Panel builders need a screw feed-through terminal block: one insulated pole that joins two copper wires on a cabinet rail. Fitters mount hundreds in a row, so each block must go on by hand, be wired from the front with one screwdriver, and come off singly. Screws must not fall out in transit. The insulation must extinguish itself, and service runs from −50 to 100 °C.

The block fits these given parts:
- IEC 60715 rail, 35 × 7.5 mm (34.7 to 35.3 mm wide, lips 1 mm).
- Screwdriver blade, 0.6 × 3.5 mm.
- Our cross-connector: M3 screw over the rail's centreline, foot 5 mm wide.
- Our markers: neck 4.5 mm, foot 5 mm, 1.8 mm deep, facing 45° outward.
- Our end plate: two 2.6 mm pegs, 3 mm long, 33.2 mm apart, 26.6 mm above the rail's lips.

We plan 2,000,000 blocks a year. We make cabinet hardware, with our own toolroom, assembly lines, press shop and moulding hall. Regular suppliers cover turning, die casting, springs, cold heading, extrusions, sintering, heat treatment and plating.

| Item | Target or limit |
|---|---|
| Pitch along the rail | at most 7.5 mm |
| Width across the rail | at most 50 mm |
| Height above the rail's lips | at most 42 mm |
| Wire | 0.5 to 4 mm² flexible, to 6 mm² solid |
| Rating | 800 V, 32 A, rise at most 45 K |
| Fault current | 480 A for 1 s |
| Clearance (8 kV impulse) | at least 8 mm to rail and neighbour |
| Creepage (pollution degree 3) | at least 10 mm to rail and neighbour |
| Pull on a 4 mm² wire, screw at 0.5 Nm | 60 N, also on a lone block |
| Screwdriver push | 60 N |
| Push to mount | at most 50 N |
| Touch protection in a closed row | IP20 |
| Works cost | at most €0.30 |

**Design reasoning**

**What the wire and the voltage ask**

A solid 6 mm² wire is 2.76 mm thick, and one strand of a fine flexible wire is about 0.2 mm. The clamp has to take both. A fault of 480 A puts 120 A/mm² through a 4 mm² wire, so no section of the block's conductor should fall below 4 mm². A torque of 0.5 Nm on an M3 screw gives about 0.5 / (0.21 × 0.003) = 800 N. That force must not rest on plastic, which creeps at 100 °C.

**A yoke that rises, not a screw on the wire**

The simplest clamp is a drilled brass block with screws pressing straight on the wire. With 3 mm bores, 0.8 mm walls and 1.8 mm of thread it measures about 25 × 4.6 × 5.6 mm and holds about 4 g of brass. Its screw tips also turn on bare strands.

I choose a flat copper bar with a steel yoke round it at each end. The screw stands on the bar and cannot advance, so the yoke climbs and presses the wire against the bar's underside. The bar takes only 1.3 g of copper, and steel does the pulling. At the €0.30 aim, that decides it. The force runs round screw, bar, wire and yoke, with no plastic in the loop.

**Getting a pole into the pitch**

The bar is 3.3 mm wide, the yoke's inside 3.6 mm and its outside 5.4 mm. With 0.15 mm of air on each side and a 0.8 mm back wall, the block is 6.5 mm thick. A second wall would make it 7.3 mm, which still fits, but it adds another moulding and a joint to two million blocks. I leave one side open and let the neighbour's back close it. The last block needs the end plate.

**The bar as conductor and anvil**

The bar is half-hard copper ETP, 27 × 1.6 mm, with its screws 17.2 mm apart. Its section is 5.3 mm², or 4.8 mm² at the grooves that bite the wire. Round the cross-connector's M3 thread it widens to 5.6 mm, which leaves (5.6 − 3) × 1.6 = 4.16 mm².

The screwdriver's push lands 4.5 mm beyond the nearest support. The stress is 60 × 4.5 / (3.3 × 1.6² / 6) = 190 MPa, against about 250 MPa for half-hard copper. This is why the housing has a step under the bar beside each centre rib.

The bar is pierced, coined, tapped and blanked in one die, then tinned.

**Folding a strip round a 3 mm thread**

A yoke of 0.9 mm steel DC01 suits a progressive die. One layer would give the M3 thread under two turns, so the strip's ends overlap on top and both layers are tapped together: 1.8 mm of thread, 3.6 turns.

The flat between the bends is only 2.7 mm wide, less than the thread. A window in each layer's bend therefore lets a flat lug stand out, leaving 0.65 mm of metal beside the thread.

With 800 N at mid-span and its ends held, the grooved floor sees about 540 MPa. Soft strip would bend, so the yoke is case-hardened, then zinc plated.

Open, there is 3.5 mm under the bar. A yoke 1.4 mm taller would take splayed strands more easily, but its tail would then hang 8.7 mm above the rail, too near for creepage. After 3.4 mm of climb the floor's bends meet the bar's edges and leave 0.11 mm, less than one strand.

A tail 1.8 mm deep screens the space under the floor against a misplaced wire. With the clamp fully shut, it ends 0.6 mm above the floor of the funnel's throat, less than the thinnest wire's 0.8 mm. A throat 1.4 mm lower would leave a 2 mm gap, where a thin wire could go in and be live and loose.

**A screw that stays in its tower**

The screw is M3 × 9 in 23MnB4, cold headed, thread rolled, hardened and zinc plated. Its 2.2 mm flat tip loads the copper with 800 / 3.8 = 210 MPa.

The 4 mm head sits in a 4.2 mm bore, under two nibs 3.7 mm apart. The head has to snap past them, while the 3.5 mm blade passes freely. Backed out, the head meets the nibs after about 0.3 mm, and the thread then drives the yoke down without a return spring. The nibs' 2 mm lands still pinch the head when the thread has left the yoke. The bore's shoulder lies 0.3 mm below the head, so the clamp force goes to the bar.

**Hook on one lip, sprung leg on the other**

A steel spring foot would keep its force better when hot, but it is one more piece to make and fit. I mould the latch into the housing: a fixed hook at one side, a flexible leg at the other.

The recess is 35.5 mm wide and takes the widest rail. To pass the lip, the catch moves out 1.4 mm on a 35 mm rail and 1.7 mm on the widest. Unloaded, the catch leaves only about 0.6 mm for the 1 mm lip. The leg therefore stays bent and draws the block onto its two seat pads.

A wire's pull across the rail goes into the fixed hook one way and a solid nose the other. The nose is 2.4 mm thick, so 60 N gives 25 MPa on the lip's edge. A screwdriver in the outer hook levers the leg free.

**One moulding drawn through its thickness**

The housing is injection moulded in PA6 V0. Chambers, funnels, marker grooves, rail hook and leg are all profiles across the thickness, so they draw that way with 0.5° of draft. The rail seats and the bar's slot have none.

Only the screw bores run upward. Two core pins form them, and the housing is stripped off last, when no steel backs the towers. The nibs stand 0.25 mm into the bore and have 45° undersides, so that the pins can leave. The mouldings are conditioned in moisture before use, for the leg's sake.

Sockets take the end plate's pegs. The back has no pegs of its own: they would tie a row together, and both neighbours would have to slide 3 mm clear before one block came off. An end clamp on the rail at each end holds the row shut instead.

**Putting it together**

No catalogue parts are needed. Heading, hardening and plating can go to suppliers.

1. Slide a yoke over each end of the bar, tails outward.
2. Press this group sideways into the open housing. The slot is 0.1 mm tighter than the bar.
3. Push each screw's head in between its nibs, then drive the screw through its yoke to the bar. The thread draws the head past the nibs.
4. Run both clamps shut and open again.

**Check against the brief**

- Pitch: met, 6.5 mm of at most 7.5 mm.
- Width and height: met, 44.6 mm of 50 mm and 36.6 mm of 42 mm. The foot reaches 6.8 mm below the lips, inside the rail's 7.5 mm.
- Other given parts: met by size. The 0.6 mm blade gets a 0.8 mm slot, the cross-connector's 5 mm foot a 5.7 mm well, the marker a groove 4.7 mm wide at the neck, 5.7 mm at the foot and 2 mm deep, and the 2.6 mm pegs 2.8 mm sockets, 5 mm deep and 33.2 mm apart.
- Wire range: met, with a window of 3.6 × 3.5 mm open and 0.11 mm shut.
- Temperature rise: to be tested. The bar itself loses only about 0.06 W at 32 A.
- Fault current: to be tested; 480 / 4.16 = 115 A/mm² at the narrowest copper.
- Clearance: met, against 8 mm. The open yoke's tail is 10.1 mm above the rail, and the way round to the neighbour's metal is over 12 mm with wires stripped 10 mm.
- Creepage: met to the neighbour with wires stripped 10 mm (12 mm would bare copper too near the funnel's mouth), but not yet shown to the rail. With a clamp left open, as a fitter may leave it, the way down the neighbour's flat back is 12 − 0.1 − 1.8 = 10.1 mm: the yoke's floor, its play and its tail. Tightened on the thickest wire it is about 10.9 mm. Whether folding and moulding tolerances leave that last 0.1 mm must still be checked; if they don't, the tail must be shorter, within the 0.2 mm that the thinnest wire allows.
- 60 N pull: missed on a lone block; the clamp itself is to be tested. Friction of 0.2 on two faces gives 320 N in the clamp. The latch is the weak link: damp polyamide loses about 40% of its grip, and a lone block is then at its limit. The catch must hold a live block with something in hand; its grip has to be worked out together with the leg's strain, and will cost a harder push to mount.
- Screwdriver push: to be tested. The bar holds, at 190 MPa, but it tips on the housing's plastic step and loads it with more than the 60 N. The pressure on that step has to be worked out first.
- Push to mount: to be tested; I estimate 9 to 21 N, which is a light click.
- Screws kept in transit: to be tested; each nib overlaps the head by 0.15 mm.
- IP20: to be tested. The screw heads lie about 7 mm down their towers.
- Self-extinguishing insulation and −50 to 100 °C: to be tested on the moulded housing.
- Works cost: not costed. Pieces, plating and assembly must be priced against the €0.30 before release. The small copper bar, folded steel yokes, single moulding and moulded latch serve it.

Two more points stay open. No stop limits the levering of the leg, and its root is heavily strained at full release. The housing needs a stop, and the root's strain a sum; until then, it isn't shown that blocks come off singly unharmed. The model below doesn't have the stronger catch or the stop yet, and that holds up its release. Shallow panels in the back leave 0.65 mm of wall behind the yokes, which the voltage test must cover.

design.py (build123d, millimetres) builds the pieces and their assembly, and ends with product, the parts list, where each made piece names the folder of its shop programs. Its other words: bodies: what moves as one, the first standing still; joins: how the copies of a body hold; joints: a tree, each at 0 in the pose drawn; stops: copies that meet at the end of a range; couples: gears, screws, belts and cables; order: each copy with the way it comes from, and how far; show: about six seconds of the product at work; stands: false if it is held, hung or bolted down; mounted: what a wall, door or bench holds; limbs: a latch, tab or flap that bends as part of its piece; yearly: how many are made in a year; spec: the ratings, loads, sizes and flows of such a product; tools: tool points with their payload; tolerances: datums, sizes and fits that matter, by piece.

FILE: design.py
"""Screw feed-through terminal block, 4 mm2, 800 V, 32 A, for 35 mm top-hat rail."""
from math import radians, sqrt, tan

from build123d import *


# Housing: x across the rail, y up from the rail seat, z from the closed back to the open side.
THICK, HALF, TOP, SHOULDER, FOOT_DROP = 6.5, 20, 36.6, 6, 6.8
BACK = 0.8  # back wall
AXIS = 3.65  # middle plane of bar, yokes and screws
DRAFT, SHUT_OFF = 0.5, 3
SLOPE = tan(radians(DRAFT))
SCREW_X = 8.6

# Current bar
BAR_L, BAR_T, BAR_Y, BAR_R = 27, 1.6, 16.4, 0.75
BAR_TOP = BAR_Y + BAR_T
EYE_FLAT, EYE_ROOT = 1.7, 2.5
BAR_W, EYE_W = 3.3, 5.6  # widths in the clamps and round the cross-connector's M3 hole
BAR_GRIP = 0.1  # press fit on its thickness; its ends lie free in their notches
GROOVE_L, GROOVE_W, GROOVE_DEPTH, GROOVE_PITCH = 2.4, 0.4, 0.2, 1.2  # coined grooves that bite the wire
BAR_GROOVES, YOKE_GROOVES = 5, 4

# Clamping screw: M3 to ISO 261, slot for an ISO 2380 blade of 0.6 x 3.5
THREAD, PITCH, SHANK = 3, 0.5, 9
HEAD_D, HEAD_H, HEAD_R, SLOT_W, SLOT_DEPTH, TIP = 4, 2.5, 0.2, 0.8, 1.1, 0.4  # head and tip

# Yoke: x along the wire towards the tail, z up from the underside of the floor.
STRIP, BEND_R, CUT_R, ROOF_GAP = 0.9, 0.45, 0.3, 0.1
YOKE_L, YOKE_H, YOKE_Y = 8, 8.1, 12  # a taller yoke's tail would hang too near the rail for creepage when open
YOKE_W, TAIL_W = 5.4, 4.4
OUTER_ROOF = YOKE_H - STRIP
INNER_ROOF = OUTER_ROOF - ROOF_GAP - STRIP
CORNER = BEND_R + STRIP
FLAT = YOKE_W / 2 - CORNER
FLOOR_L, RELIEF_Z = 5.6, 2.9
PILOT_D, PILOT_Z = 3, 3.4
KEY_W, KEY_Z, TONGUE_W = 4, 6.15, 3.6  # window in the outer roof's bend, and the inner roof's tongue in it
WINDOW_W, WINDOW_Z = 2.7, 5.25  # window in the inner roof's bend
LUG_L, LUG_TAPER, SLIT_W, SLIT_R = 0.8, 0.3, 0.4, 0.2  # a flat lug in each window leaves metal beside the thread
TAIL_X, TAIL_ANGLE, TAIL_RAMP, TAIL_LEG = 2.85, 20, 0.92, 1

# Foot for rail TH 35 to IEC 60715, 34.7 to 35.3 wide with lips of 1. It is drawn free: both slots are narrower than a lip.
# The leg stays bent, and the catch's slope draws the block onto its seat and wedges the far lip into the fixed hook.
RAIL, LIP, RECESS = 35, 1, 35.5
HOOK_PINCH, HEEL_PINCH, BARB_PINCH = 0.05, 0.4, 0.35  # how far each corner stands into the lip's room, before it is rounded
HOOK_X, NOSE_X, PAD_X = RAIL / 2, RAIL / 2 - RECESS, -15.7
BEAM_TOP, BEAM_RISE = 1.8, 0.35
NOSE_H, NOSE_T = 1.4, 2.4  # the nose bears a wire's pull against the rail's edge; its thickness
KNEE, LEG_ROOT, LEG_SWING = (-19.8, 0.3), (-19.3, 6.4), 15
LEG_CROOK, LEG_BLEND = (-18, 8.2), 2.5  # the back wall blends into the leg's root, so that it is no notch; its radius
HOLE_D, HOLE_Y = 2.5, 4.6

# The housing's outline, clockwise from the centre notch: (x, y) or (x, y, corner radius)
CROWN = [(3.35, TOP - SHOULDER), (3.35, 35.1), (3.15, 35.3), (3.15, 35.9), (3.35, TOP, 0.3),
         (HALF - SHOULDER, TOP, 0.5), (HALF, TOP - SHOULDER, 0.8)]
FIXED_HOOK = [(HALF, 1), (19.8, -2.8, 0.7), (16.45, -4.55, 1), (15.65, -3.3, 0.6), (15.65, -1.25, 0.3),
              (17.1, -1.05), (HOOK_X, HOOK_PINCH - LIP), (HOOK_X, 0)]
SEAT = [(16.8, 0), (15.8, BEAM_RISE), (-14.9, BEAM_RISE), (PAD_X, 0), (NOSE_X, 0)]
NOSE = [(NOSE_X, -NOSE_H), (-18.7, -1.85, 0.45), (-19.45, 0.1, 1.6), (-18.8, 1.55), (NOSE_X, BEAM_TOP)]
LEG_WINDOW = [(-16.2, 2.1, 1.4), (-16.2, 6.9, 1.2), (-18.25, 7.1, 0.9)]
CATCH = [(-17.5, HEEL_PINCH - LIP, 0.15), (-16.6, -0.85, 0.3), (-16.1, BARB_PINCH - LIP, 0.2)]  # heel, slope, rising barb
RAMP = [(-16.1, -1.45, 1), (-19.2, -8.75, 0.9), (-20.1, -5.05, 0.5)]
LATCH = [(*KNEE, 1), (-19, -3.55, 0.2), (-18.55, -3.55, 0.2)] + CATCH + RAMP
RELEASE_HOOK = [(-23.95, -5.05, 1.4), (-24.7, -1.7, 1.2), (-24, -0.8, 0.4), (-23.5, -1.05, 0.3), (-23.25, -3.35, 0.7),
                (-21.7, -3.35, 0.6), (-21.7, 1, 1), (-HALF, 7.4, 2)]

# Pockets in the open side; but for the base's and the nose's, those of the right half
BASE_POCKET = [(-19.5, BEAM_TOP), (19.25, BEAM_TOP, 0.4), (19.25, 8.15), (15.5, 9.75, 0.5), (14.8, 9.2, 0.5),
               (14.8, 6.2, 0.5), (1.3, 6.2, 1), (0, 6.85, 1.8), (-1.3, 6.2, 1), (-14.8, 6.2, 0.5), (-14.8, 9.4, 0.7),
               (*LEG_CROOK, 0.7)]
NOSE_POCKET = [(-17.95, -1.7), (-17.85, 0), (NOSE_X, 0.2), (NOSE_X, 1.5, 0.6), (-17.2, 2.3), (-19.1, 2.3), (-19.6, 0.3),
               (-19.1, -1.7)]
CHAMBER_IN, CHAMBER_OUT, CHAMBER_FLOOR, CHAMBER_ROOF = 4.1, 13.9, 7.2, 25.3
LEDGE_X, NOTCH_X, LEDGE_Y, LEDGE_TOP, RIM_Y = 12.85, 13.7, 18.1, 19.1, 35.8
CHAMBER = [(CHAMBER_IN, CHAMBER_FLOOR, 0.2), (CHAMBER_OUT, CHAMBER_FLOOR), (CHAMBER_OUT, 15.8), (NOTCH_X, BAR_Y),
           (NOTCH_X, LEDGE_Y, 0.2), (LEDGE_X, LEDGE_Y, 0.2), (LEDGE_X, CHAMBER_ROOF), (CHAMBER_IN, CHAMBER_ROOF, 0.2)]
SIDE_POCKET = [(SCREW_X, LEDGE_TOP), (14, LEDGE_TOP), (15.5, 20.6, 0.5), (19.1, 21.6, 0.4), (19.1, 24.9, 0.4),
               (18, 24.9), (17, CHAMBER_ROOF), (SCREW_X, CHAMBER_ROOF)]
OUTER_POCKET = [(SCREW_X, 25), (16.1, 25), (16.1, 29.35, 0.4), (12.75, 32.7, 0.5), (12.75, 34.7),
                (12.35, RIM_Y, 0.3), (SCREW_X, RIM_Y)]
INNER_POCKET = [(SCREW_X, 26.1), (SCREW_X, RIM_Y), (5.5, RIM_Y, 0.4), (4.65, 34.7), (4.65, 30.3, 0.5),
                (4.2, 29.4, 0.5), (4.2, 26.1)]
SIDE_FLOOR, TOWER_FLOOR, BAR_SEAT = 1.7, 2.2, AXIS - BAR_W / 2
RIB_IN, RIB_OUT, RIB_FOOT = 1.8, 2.5, 7.8
BAR_STEP = [(RIB_OUT, BAR_Y + BAR_T / 2), (RIB_OUT, RIB_FOOT, 0.2), (SCREW_X, RIB_FOOT), (SCREW_X, BAR_Y + BAR_T / 2)]
STEP_TOP = AXIS  # a step beside each rib reaches under the bar and bears the screwdriver's push
RIB_POCKET = [(RIB_IN, RIB_FOOT, 0.2), (RIB_IN, LEDGE_Y)]
MARKER_GROOVE = [(2.55, 0.5), (2.35, -1, 0.3), (2.85, -1.4, 0.25), (2.75, -2, 0.3)]  # along and out of the shoulder

# Wire funnel, for 4 mm2 flexible or 6 mm2 solid wire to IEC 60947-7-1
THROAT_X, THROAT_LOW, THROAT_HIGH, THROAT_Z = 14.7, 13, 16.65, AXIS - YOKE_W / 2 + STRIP
FUNNEL = [(LEDGE_X, THROAT_LOW), (14.25, THROAT_LOW), (15.8, 10.6), (20.5, 8.8), (20.5, 20.95), (15.95, 19.7, 0.3),
          (14.3, THROAT_HIGH, 0.3), (LEDGE_X, THROAT_HIGH)]
FUNNEL_SECTION = [(8, 3), (13.5, THROAT_Z), (16.3, THROAT_Z), (21.8, 3), (21.8, 9), (8, 9)]  # (y, z) at the throat
FUNNEL_ANGLE = 12  # fall of its floor

# Well for a cross-connector, and the passage (y, z) that ramps down from the bar's ledges
WELL_HALF, WELL_FLAT, WELL_R, LEDGE_Z = 2.85, 1.1, 2, 4.4
PASSAGE = [(17, THICK), (17, LEDGE_Z), (18.6, LEDGE_Z, 0.5), (21.55, 0.65, 1.2), (22.55, 1.15), (22.6, THICK)]

# The slot (y, z) that grips the bar between ribs and ledges: no draft, and a lead-in on both sides
GRIP_LOW, GRIP_HIGH, GRIP_LEAD = BAR_Y + BAR_GRIP / 2, BAR_TOP - BAR_GRIP / 2, 0.25
BAR_SLOT = [(GRIP_LOW - GRIP_LEAD, THICK), (GRIP_LOW, THICK - 2 * GRIP_LEAD), (GRIP_LOW, BAR_SEAT), (GRIP_HIGH, BAR_SEAT),
            (GRIP_HIGH, LEDGE_Z - 2 * GRIP_LEAD), (GRIP_HIGH + GRIP_LEAD, LEDGE_Z), (GRIP_HIGH + GRIP_LEAD, THICK)]

# Screw towers
TOWER_R = 3.2
# Two long nibs stop the rising head; if it is forced on, they still pinch it once the thread has left the yoke
BORE_D, NIB_GAP, NIB_STOP, NIB_LAND, NIB_RAMP = 4.2, 3.7, 0.4, 2, 1.2
GUIDE_D, HEAD_PLAY = 3.2, 0.3  # the shoulder stays clear of the head and only stops an overload of the bar
GUIDE_Y, NIB_Y = BAR_TOP + SHANK - HEAD_PLAY, BAR_TOP + SHANK + HEAD_H + HEAD_PLAY

# Sockets for the end plate's pegs, and what is sunk into the back
SOCKET_X, SOCKET_Y, SOCKET_D, BOSS_R, LEAD_IN = 16.6, 26.6, 2.8, 2.5, 0.35
SOCKET_DEPTH = 5
PANELS, PANEL_DEPTH = [(25, 13, 24.8), (13.6, 27.3, TOP)], 0.15  # width, from y, to y
LATCH_RELIEF = [(NOSE_X, -2), (PAD_X, -2), (PAD_X, 0), (NOSE_X, 0)]  # lets the catch swing past the nose
RELIEF_DEPTH = NOSE_T + 0.3

# Ejector marks (x, y, diameter); pads swell the ribs round the first ones
PADS = [(4.25, 35.65, 1.3), (13.5, 35.55, 1.3), (18.95, 30.05, 1.6), (14.65, 31.15, 0.8), (4.05, 26.5, 1.7),
        (14.65, 19.1, 1.1), (19.3, 21.6, 1)]
CORNER_PAD = (19.15, 8.25, 1.2)
THROAT_MARK = (15.05, 10.2, 0.9)
FOOT_MARKS = [(19, 0.8, 1.5), (16.75, -3.3, 1.5), (-17, 0.9, 1.4), (-17.1, -1.9, 1.2), (-18.9, -5.8, 1.5),
              (-23.95, -2.05, 0.8), (-19.1, 7.9, 1.3), (0, 1.1, 1.2)]
FLOOR_MARKS = [(13.05, 26.55, TOWER_FLOOR, 1.6), (-13.05, 26.55, TOWER_FLOOR, 1.6), (0, 9.7, BACK, 1.9)]  # with z
PAD_RIM, MARK_DEPTH = 0.25, 0.12

# Seams of the mould's inserts: low steps on the towers and the notch's ribs, and two lands on the centre's floor
SEAM, SEAM_Y, SEAM_IN, SEAM_OUT = 0.05, 33.1, 5.7, 10.1
RIB_SEAM = [(3, TOP - SHOULDER + SEAM), (4.1, TOP - SHOULDER + SEAM), (4.1, 34.9), (3, 34.9)]
LANDS = [(1.7, 10.8, 12.7), (2, 23, 30.4)]  # width, from y, to y


def outline(corners):
    """A face from corners, each rounded if it has a radius."""
    with BuildSketch() as shape:
        Polygon(*[c[:2] for c in corners], align=None)
        for x, y, r in (c for c in corners if len(c) == 3):
            fillet(shape.vertices().sort_by_distance((x, y))[0], r)
    return shape.sketch


def other_side(corners):
    return [(-x, *rest) for x, *rest in reversed(corners)]


def both_sides(corners):
    return corners + other_side(corners)


def pocket(corners, floor):
    """The room of a drafted pocket in the open side; it leaves the socket's boss and the ejector pads standing."""
    with BuildPart() as room:
        with BuildSketch(Plane.XY.offset(THICK)):
            add(outline(corners))
            with Locations((SOCKET_X, SOCKET_Y)):
                Circle(BOSS_R, mode=Mode.SUBTRACT)
            for x, y, d in PADS + [CORNER_PAD]:
                with Locations((x, y)):
                    Circle(d / 2 + PAD_RIM, mode=Mode.SUBTRACT)
        extrude(amount=floor - THICK)
        draft(room.faces().filter_by(Axis.Z, reverse=True), Plane.XY.offset(THICK), -DRAFT)
    return room.part


def bears_on_rail(face):
    """The two seat pads and the ends of the recess; they have no draft, so that the block stands square."""
    x, y, z = face.center()
    return abs(y) < 0.01 or (-LIP <= round(y, 2) < 0 and round(x, 2) in (HOOK_X, NOSE_X))


def back_recesses():
    """The rooms that are sunk into the back: the catch's relief and two shallow panels."""
    with BuildPart() as rooms:
        extrude(outline(LATCH_RELIEF), RELIEF_DEPTH)
        walls = rooms.faces().filter_by(Axis.Z, reverse=True)
        draft(walls.filter_by(bears_on_rail, reverse=True), Plane.XY, SHUT_OFF)
        for width, low, high in PANELS:
            with Locations((0, low)):
                Box(width, high - low, PANEL_DEPTH, align=(Align.CENTER, Align.MIN, Align.MIN))
    return rooms.part


def screw_bores():
    """The rooms of both towers' bores. The head snaps down past two ramped nibs."""
    r, low = BORE_D / 2, CHAMBER_ROOF - LEAD_IN
    with BuildPart() as bores:
        with BuildSketch(Pos(SCREW_X, 0, AXIS)):
            Polygon((0, low), (GUIDE_D / 2, low), (GUIDE_D / 2, GUIDE_Y), (r, GUIDE_Y), (r, NIB_Y),
                    (r + (TOP - NIB_Y) * SLOPE, TOP), (0, TOP), align=None)
        revolve(axis=Axis((SCREW_X, 0, AXIS), (0, 1, 0)))
        with BuildSketch(Pos(SCREW_X, NIB_Y, AXIS)):
            crest, root = NIB_GAP / 2, NIB_GAP / 2 + NIB_STOP
            Polygon((crest, 0), (root, -NIB_STOP), (root, NIB_LAND + NIB_RAMP), (crest, NIB_LAND), align=None)
            mirror(about=Plane.YZ)
        extrude(amount=r, both=True, mode=Mode.SUBTRACT)
        mirror(about=Plane.YZ)
    return bores.part


def make_housing():
    with BuildPart() as clamp_rooms:
        # Wire funnel with its sloping, faceted floor
        throat = Plane.YZ.offset(THROAT_X) * outline(FUNNEL_SECTION)
        extrude(throat, HALF, dir=(1, 0, -tan(radians(FUNNEL_ANGLE))))
        extrude(throat, HALF, dir=(-1, 0, 0))
        add(pocket(FUNNEL, 0), mode=Mode.INTERSECT)
        # Pockets on both sides of the screw tower
        add([pocket(OUTER_POCKET, TOWER_FLOOR), pocket(INNER_POCKET, TOWER_FLOOR)])
        with BuildSketch(Plane.XZ.offset(-TOP)):
            with Locations((SCREW_X, AXIS)):
                Circle(TOWER_R)
                Rectangle(2 * TOWER_R, AXIS, align=(Align.CENTER, Align.MAX))
        extrude(amount=TOP - CHAMBER_ROOF + BACK, mode=Mode.SUBTRACT)
        # Seam across the tower
        with BuildSketch(Plane.XZ.offset(-SEAM_Y)):
            with Locations((SCREW_X, AXIS)):
                Circle(TOWER_R)
                Circle(TOWER_R - SEAM, mode=Mode.SUBTRACT)
            with Locations((SCREW_X, THICK)):
                Rectangle(2 * TOWER_R, 2 * SEAM)
            Polygon((SEAM_IN, AXIS), (SEAM_OUT, AXIS), (SEAM_OUT, THICK), (SEAM_IN, THICK), align=None, mode=Mode.INTERSECT)
        extrude(amount=RIM_Y - SEAM - SEAM_Y, dir=(0, 1, 0))
        # Yoke chamber with its two lead-ins, the step beside it, and the pocket above the funnel
        add([pocket(CHAMBER, BACK), pocket(BAR_STEP, STEP_TOP), pocket(SIDE_POCKET, SIDE_FLOOR)])
        for x, z, low, high in ((CHAMBER_OUT, THICK, CHAMBER_FLOOR + THICK * SLOPE, THROAT_LOW),
                                (LEDGE_X, SIDE_FLOOR, LEDGE_TOP + LEAD_IN, CHAMBER_ROOF - LEAD_IN)):
            with BuildSketch(Plane.XZ.offset(-high)):
                Polygon((x + LEAD_IN, z), (x - LEAD_IN, z), (x - LEAD_IN, z - 2 * LEAD_IN), align=None)
            extrude(amount=high - low)
        # Marker groove on the shoulder
        groove = pocket(both_sides(MARKER_GROOVE), BACK)
        add(Location((HALF - SHOULDER / 2, TOP - SHOULDER / 2), -45) * groove)
        mirror(about=Plane.YZ)

    with BuildPart() as base_room:
        # Pocket in the base, less the cove along the spring leg
        add(pocket(BASE_POCKET, BACK))
        along = Vector(LEG_CROOK) - Vector(KNEE)
        with BuildSketch(Plane((*KNEE, BACK), x_dir=(0, 0, 1), z_dir=along)):
            Rectangle(LEG_BLEND, LEG_BLEND, align=Align.MIN)
            Circle(LEG_BLEND, align=Align.MIN, mode=Mode.SUBTRACT)
        extrude(amount=along.length + 2 * LEG_BLEND, mode=Mode.SUBTRACT)

    with BuildPart() as housing:
        foot = FIXED_HOOK + SEAT + NOSE + LEG_WINDOW + LATCH + RELEASE_HOOK
        extrude(outline(CROWN + foot + other_side(CROWN)), THICK, dir=(0, 0, 1))
        walls = housing.faces().filter_by(Axis.Z, reverse=True)
        draft(walls.filter_by(bears_on_rail, reverse=True), Plane.XY, DRAFT)
        add([clamp_rooms.part, base_room.part, pocket(NOSE_POCKET, NOSE_T)], mode=Mode.SUBTRACT)
        add([screw_bores(), back_recesses()], mode=Mode.SUBTRACT)
        # Pocket between the centre ribs, and the bar's slot
        add(pocket(both_sides(RIB_POCKET), BACK), mode=Mode.SUBTRACT)
        extrude(Plane.YZ * outline(BAR_SLOT), SCREW_X, both=True, mode=Mode.SUBTRACT)
        # Centre well and the passage across it
        with BuildSketch(Plane.XZ.offset(-TOP)):
            with BuildLine():
                flat = Line((0, BACK), (WELL_FLAT, BACK))
                cove = RadiusArc(flat @ 1, (WELL_HALF - THICK * SLOPE, BAR_SEAT), -WELL_R)
                Polyline(cove @ 1, (WELL_HALF, THICK), (0, THICK))
                mirror(about=Plane.YZ)
            make_face()
        extrude(amount=TOP - GRIP_LOW, mode=Mode.SUBTRACT)
        extrude(Plane.YZ * outline(PASSAGE), SCREW_X, both=True, mode=Mode.SUBTRACT)
        # Hole through the base
        with BuildSketch(Pos(0, HOLE_Y, BACK)):
            Circle(HOLE_D / 2)
        extrude(amount=-BACK, taper=DRAFT, mode=Mode.SUBTRACT)
        # Sockets for the end plate's pegs
        mouth = SOCKET_D / 2 + LEAD_IN
        for x in (-SOCKET_X, SOCKET_X):
            with BuildSketch(Pos(x, SOCKET_Y, THICK)):
                Circle(SOCKET_D / 2)
            extrude(amount=-SOCKET_DEPTH, taper=DRAFT, mode=Mode.SUBTRACT)
            with Locations((x, SOCKET_Y, THICK - mouth / 2)):
                Cone(0, mouth, mouth, mode=Mode.SUBTRACT)
        # Seams and ejector marks
        for corners in (RIB_SEAM, other_side(RIB_SEAM)):
            extrude(Pos(Z=THICK) * outline(corners), SEAM, both=True, mode=Mode.SUBTRACT)
        for width, low, high in LANDS:
            with Locations((0, (low + high) / 2, BACK)):
                Box(width, high - low, 2 * SEAM)
        marks = [(x, y, THICK, d) for x, y, d in both_sides(PADS + [THROAT_MARK]) + [CORNER_PAD] + FOOT_MARKS]
        for x, y, z, d in marks + FLOOR_MARKS:
            with BuildSketch(Pos(x, y, z)):
                Circle(d / 2)
        extrude(amount=-MARK_DEPTH, mode=Mode.SUBTRACT)
    return housing.part


def bar_corners():
    quarter = [(EYE_FLAT, EYE_W / 2, BAR_R), (EYE_ROOT, BAR_W / 2, BAR_R), (BAR_L / 2, BAR_W / 2, BAR_R)]
    return both_sides(quarter + [(x, -y, r) for x, y, r in reversed(quarter)])


def make_current_bar():
    with BuildPart() as bar:
        with BuildSketch():
            add(outline(bar_corners()))
            Circle(THREAD / 2, mode=Mode.SUBTRACT)
        extrude(amount=BAR_T)
        with BuildSketch():
            with Locations((-SCREW_X, 0), (SCREW_X, 0)), GridLocations(GROOVE_PITCH, 0, BAR_GROOVES, 1):
                Rectangle(GROOVE_W, GROOVE_L)
        extrude(amount=GROOVE_DEPTH, mode=Mode.SUBTRACT)
    return bar.part


def window_corners(width, length):
    """A window of the yoke as it is punched round its lug, from the edge of the roof."""
    return both_sides([(width / 2 - SLIT_W - LUG_TAPER, LUG_L), (width / 2 - SLIT_W, 0, SLIT_R), (width / 2, 0, SLIT_R),
                       (width / 2, length, CUT_R)])


def make_yoke():
    side, end, root = YOKE_W / 2, YOKE_L / 2, FLOOR_L / 2
    # The tail screens the gap under the rising yoke; it widens along its ramp
    with BuildPart() as tail:
        with BuildSketch(Plane.XZ):
            with BuildLine():
                neck = Line((root, 0), (TAIL_X, 0))
                knee = JernArc(neck @ 1, neck % 1, BEND_R, -TAIL_ANGLE)
                ramp = PolarLine(knee @ 1, TAIL_RAMP, -TAIL_ANGLE)
                heel = JernArc(ramp @ 1, ramp % 1, BEND_R, TAIL_ANGLE - 90)
                PolarLine(heel @ 1, TAIL_LEG, -90)
                offset(amount=STRIP, side=Side.LEFT)
            make_face()
        extrude(amount=TAIL_W / 2, both=True)
        with BuildSketch(Pos((ramp @ 0).X, 0, (ramp @ 0).Y) * Rot(0, TAIL_ANGLE, 0)):
            Polygon((-STRIP, FLAT), (0, FLAT), (TAIL_RAMP, TAIL_W / 2), (-STRIP, TAIL_W), align=None)
            mirror(about=Plane.XZ)
        extrude(amount=2 * STRIP, both=True, mode=Mode.SUBTRACT)

    with BuildPart() as yoke:
        # The strip, folded into a sleeve with a double roof
        outside = [(FLAT, INNER_ROOF + STRIP), (-side, INNER_ROOF + STRIP, CORNER), (-side, 0, CORNER),
                   (side, 0, CORNER), (side, YOKE_H, CORNER), (-side, YOKE_H)]
        inside = [(-side, OUTER_ROOF), (side - STRIP, OUTER_ROOF, BEND_R), (side - STRIP, STRIP, BEND_R),
                  (STRIP - side, STRIP, BEND_R), (STRIP - side, INNER_ROOF, BEND_R), (FLAT, INNER_ROOF)]
        extrude(Plane.YZ * outline(outside + inside), end, both=True)
        chamfer(yoke.edges().filter_by(Axis.Z).group_by(Axis.Z)[-1], CUT_R)
        # Reliefs at both ends of the floor
        with BuildSketch(Plane.XZ):
            Polygon((root, 0), (end, 0), (end, RELIEF_Z), (root, CORNER), align=None)
            Polygon((-end, 0), (-root, 0), (-root, CORNER), (CUT_R - end, CORNER), (-end, CORNER + CUT_R), align=None)
        extrude(amount=side, both=True, mode=Mode.SUBTRACT)
        # A window in each roof's bend, into which a lug of the roof stands out flat
        for turn, roof, sill, width in ((0, OUTER_ROOF, KEY_Z, KEY_W), (180, INNER_ROOF, WINDOW_Z, WINDOW_W)):
            window = outline(both_sides([(width / 2, sill, CUT_R), (width / 2, roof + STRIP)]))
            extrude(Rot(Z=turn) * (Plane.XZ.offset(-side) * window), CORNER, both=True, mode=Mode.SUBTRACT)
            with BuildSketch(Rot(Z=turn) * Pos(0, FLAT, roof)):
                Rectangle(width, LUG_L, align=(Align.CENTER, Align.MIN))
                add(outline(window_corners(width, CORNER + BEND_R)), mode=Mode.SUBTRACT)
            extrude(amount=STRIP)
        # The pilot hole
        with Locations(Plane((0, side, PILOT_Z), z_dir=(0, 1, 0))):
            Hole(PILOT_D / 2, STRIP)
        # The inner roof's tongue, and the thread through both layers
        with BuildSketch(Plane.XY.offset(INNER_ROOF)):
            Rectangle(TONGUE_W, side, align=(Align.CENTER, Align.MIN))
        extrude(amount=STRIP)
        with Locations((0, 0, YOKE_H)):
            Hole(THREAD / 2, YOKE_H / 2)
        # Grooves in the floor
        with BuildSketch(Plane.XY.offset(STRIP)):
            with GridLocations(GROOVE_PITCH, 0, YOKE_GROOVES, 1):
                Rectangle(GROOVE_W, GROOVE_L)
        extrude(amount=-GROOVE_DEPTH, mode=Mode.SUBTRACT)
        add(tail.part)
    return yoke.part


def make_screw():
    with BuildPart() as screw:
        with BuildSketch(Plane.XZ):
            add(outline([(0, 0), (THREAD / 2 - TIP, 0), (THREAD / 2, TIP), (THREAD / 2, SHANK),
                         (HEAD_D / 2, SHANK, HEAD_R), (HEAD_D / 2, SHANK + HEAD_H, HEAD_R), (0, SHANK + HEAD_H)]))
        revolve(axis=Axis.Z)
        with Locations((0, 0, SHANK + HEAD_H)):
            Box(HEAD_D, SLOT_W, 2 * SLOT_DEPTH, mode=Mode.SUBTRACT)
    return screw.part


if __name__ == "__main__":
    housing, bar, yoke, screw = make_housing(), make_current_bar(), make_yoke(), make_screw()
    assembly = Compound(children=[
        Location((0, AXIS, FOOT_DROP), (90, 0, 0)) * housing,  # Housing-1
        Location((0, 0, FOOT_DROP + BAR_Y)) * bar,  # Current bar-1
        Location((-SCREW_X, 0, FOOT_DROP + YOKE_Y), (0, 0, 180)) * yoke,  # Yoke-1
        Location((SCREW_X, 0, FOOT_DROP + YOKE_Y)) * yoke,  # Yoke-2
        Location((-SCREW_X, 0, FOOT_DROP + BAR_TOP)) * screw,  # Clamping screw-1
        Location((SCREW_X, 0, FOOT_DROP + BAR_TOP)) * screw,  # Clamping screw-2
    ])

BEND_GAP = BEND_R - sqrt(BEND_R**2 - (BAR_W / 2 - FLAT)**2)  # the bar's edges meet the yoke's bends first; less than one strand
SHUT = BAR_Y - YOKE_Y - STRIP - BEND_GAP
OPEN = BAR_TOP - YOKE_Y - INNER_ROOF + BEND_GAP
TURN = 360 / PITCH
SIDES = [(1, "left", -SCREW_X), (2, "right", SCREW_X)]
M3 = {"d": THREAD, "pitch": PITCH}

product = {
    "name": "Screw feed-through terminal block, 4 mm2, for 35 mm DIN rail",
    "yearly": 2000000,
    "pieces": {
        "Housing": {"folder": "housing", "material": "PA6 V0", "finish": "#f5b032 plastic"},
        "Current bar": {"folder": "current_bar", "material": "copper ETP", "finish": "tin",
                        "threads": [{"male": False, **M3, "from": [0, 0, 0], "to": [0, 0, BAR_T]}]},
        "Yoke": {"folder": "yoke", "material": "steel DC01", "finish": "zinc steel",
                 "threads": [{"male": False, **M3, "from": [0, 0, INNER_ROOF], "to": [0, 0, YOKE_H]}]},
        "Clamping screw": {"folder": "screw", "material": "bolt steel 23MnB4", "finish": "zinc steel",
                           "threads": [{"male": True, **M3, "from": [0, 0, 0], "to": [0, 0, SHANK - 1.5 * PITCH]}]},
    },
    "bodies": {"frame": ["Housing-1", "Current bar-1"],
               **{f"{side} screw": [f"Clamping screw-{n}"] for n, side, x in SIDES},
               **{f"{side} yoke": [f"Yoke-{n}"] for n, side, x in SIDES}},
    # The fit only seats the bar; the screws in their closed towers lock it in through the yokes
    "joins": [["Current bar-1", "Housing-1", "press"]],
    # Each screw also floats along its axis, from the bar up to the nibs
    "joints": [*[{"name": f"{side} screw", "type": "hinge", "on": "frame", "moves": f"{side} screw", "axis": [0, 0, -1],
                  "at": [x, 0, FOOT_DROP + BAR_TOP + SHANK], "range": [OPEN * TURN, SHUT * TURN]} for n, side, x in SIDES],
               *[{"name": f"{side} clamp", "type": "slide", "on": "frame", "moves": f"{side} yoke", "axis": [0, 0, 1],
                  "at": [x, 0, FOOT_DROP + BAR_Y], "range": [OPEN, SHUT]} for n, side, x in SIDES]],
    "couples": [{"follows": f"{side} clamp", "drive": f"{side} screw", "ratio": 1 / TURN,
                 "between": [f"Yoke-{n}", f"Clamping screw-{n}"]} for n, side, x in SIDES],
    "stops": [{"joint": f"{side} clamp", "at": end, "between": [f"Yoke-{n}", "Current bar-1"]}
              for n, side, x in SIDES for end in (OPEN, SHUT)],
    # The leg bends along its length; the base beam's end, which the box also takes in, stands still
    "limbs": [{"name": "latch", "of": "Housing-1", "box": [[-25, -7, -1], [-15.8, LEG_ROOT[1], THICK + 1]],
               "at": [*LEG_ROOT, THICK / 2], "axis": [0, 0, -1], "range": [0, LEG_SWING]}],
    "order": [{"put": ["Housing-1"]},
              {"group": "clamps", "steps": [{"put": ["Current bar-1"]},
                                            {"put": ["Yoke-1"], "from": [-1, 0, 0], "travel": 12},
                                            {"put": ["Yoke-2"], "from": [1, 0, 0], "travel": 12}]},
              {"put": ["@clamps"], "from": [0, -1, 0], "travel": 10},
              # Each screw is turned through its yoke's thread, and its head snaps past the nibs
              {"put": ["Clamping screw-1", "Clamping screw-2"], "from": [0, 0, 1], "travel": 22}],
    "show": [{"move": {"left screw": SHUT * TURN}, "seconds": 2}, {"move": {"right screw": SHUT * TURN}, "seconds": 2},
             {"move": {"left screw": 0, "right screw": 0}, "seconds": 2}],
    # Held closer than usual: the slot that grips the bar, and the shank's length, which keeps the head off its shoulder
    "tolerances": {"Housing": {"features": [{"at": [(WELL_HALF + CHAMBER_IN) / 2, y, (BAR_SEAT + STEP_TOP) / 2], "place": 0.04}
                                            for y in (GRIP_LOW, GRIP_HIGH)]},
                   "Clamping screw": {"features": [{"at": [(THREAD + HEAD_D) / 4, 0, SHANK], "place": 0.15}]}},
    "stands": False,
    "mounted": ["Housing-1"],  # on the rail, where a neighbour or an end plate covers the open side
    "spec": {"volts": 800, "amps": 32, "hz": 50, "ka": 0.48, "bil_kv": 8, "watts_lost": 1.02, "celsius": [-50, 100],
             "size": [44.6, THICK, TOP + FOOT_DROP], "grams": 10,
             "mates": [["Housing-1", "DIN foot"], ["Current bar-1", "M3"]],
             "swap": {"pull": [0, 0, 1], "grip": "Housing-1", "release": "latch", "live": False, "tools": True},
             "work": [{"drive": f"{side} screw", "by": "hand", "out": f"{side} clamp", "travel": SHUT, "newtons": 800,
                       "rated": 500} for n, side, x in SIDES],
             "loads": [*[{"joint": f"{side} screw", "newton_metres": 0.5} for n, side, x in SIDES],
                       *[{"on": "Current bar-1", "newtons": 60, "way": [way, 0, 0]} for way in (-1, 1)],  # a wire's pull
                       {"on": "Clamping screw-2", "newtons": 60, "way": [0, 0, -1]}]},  # the screwdriver's push
}
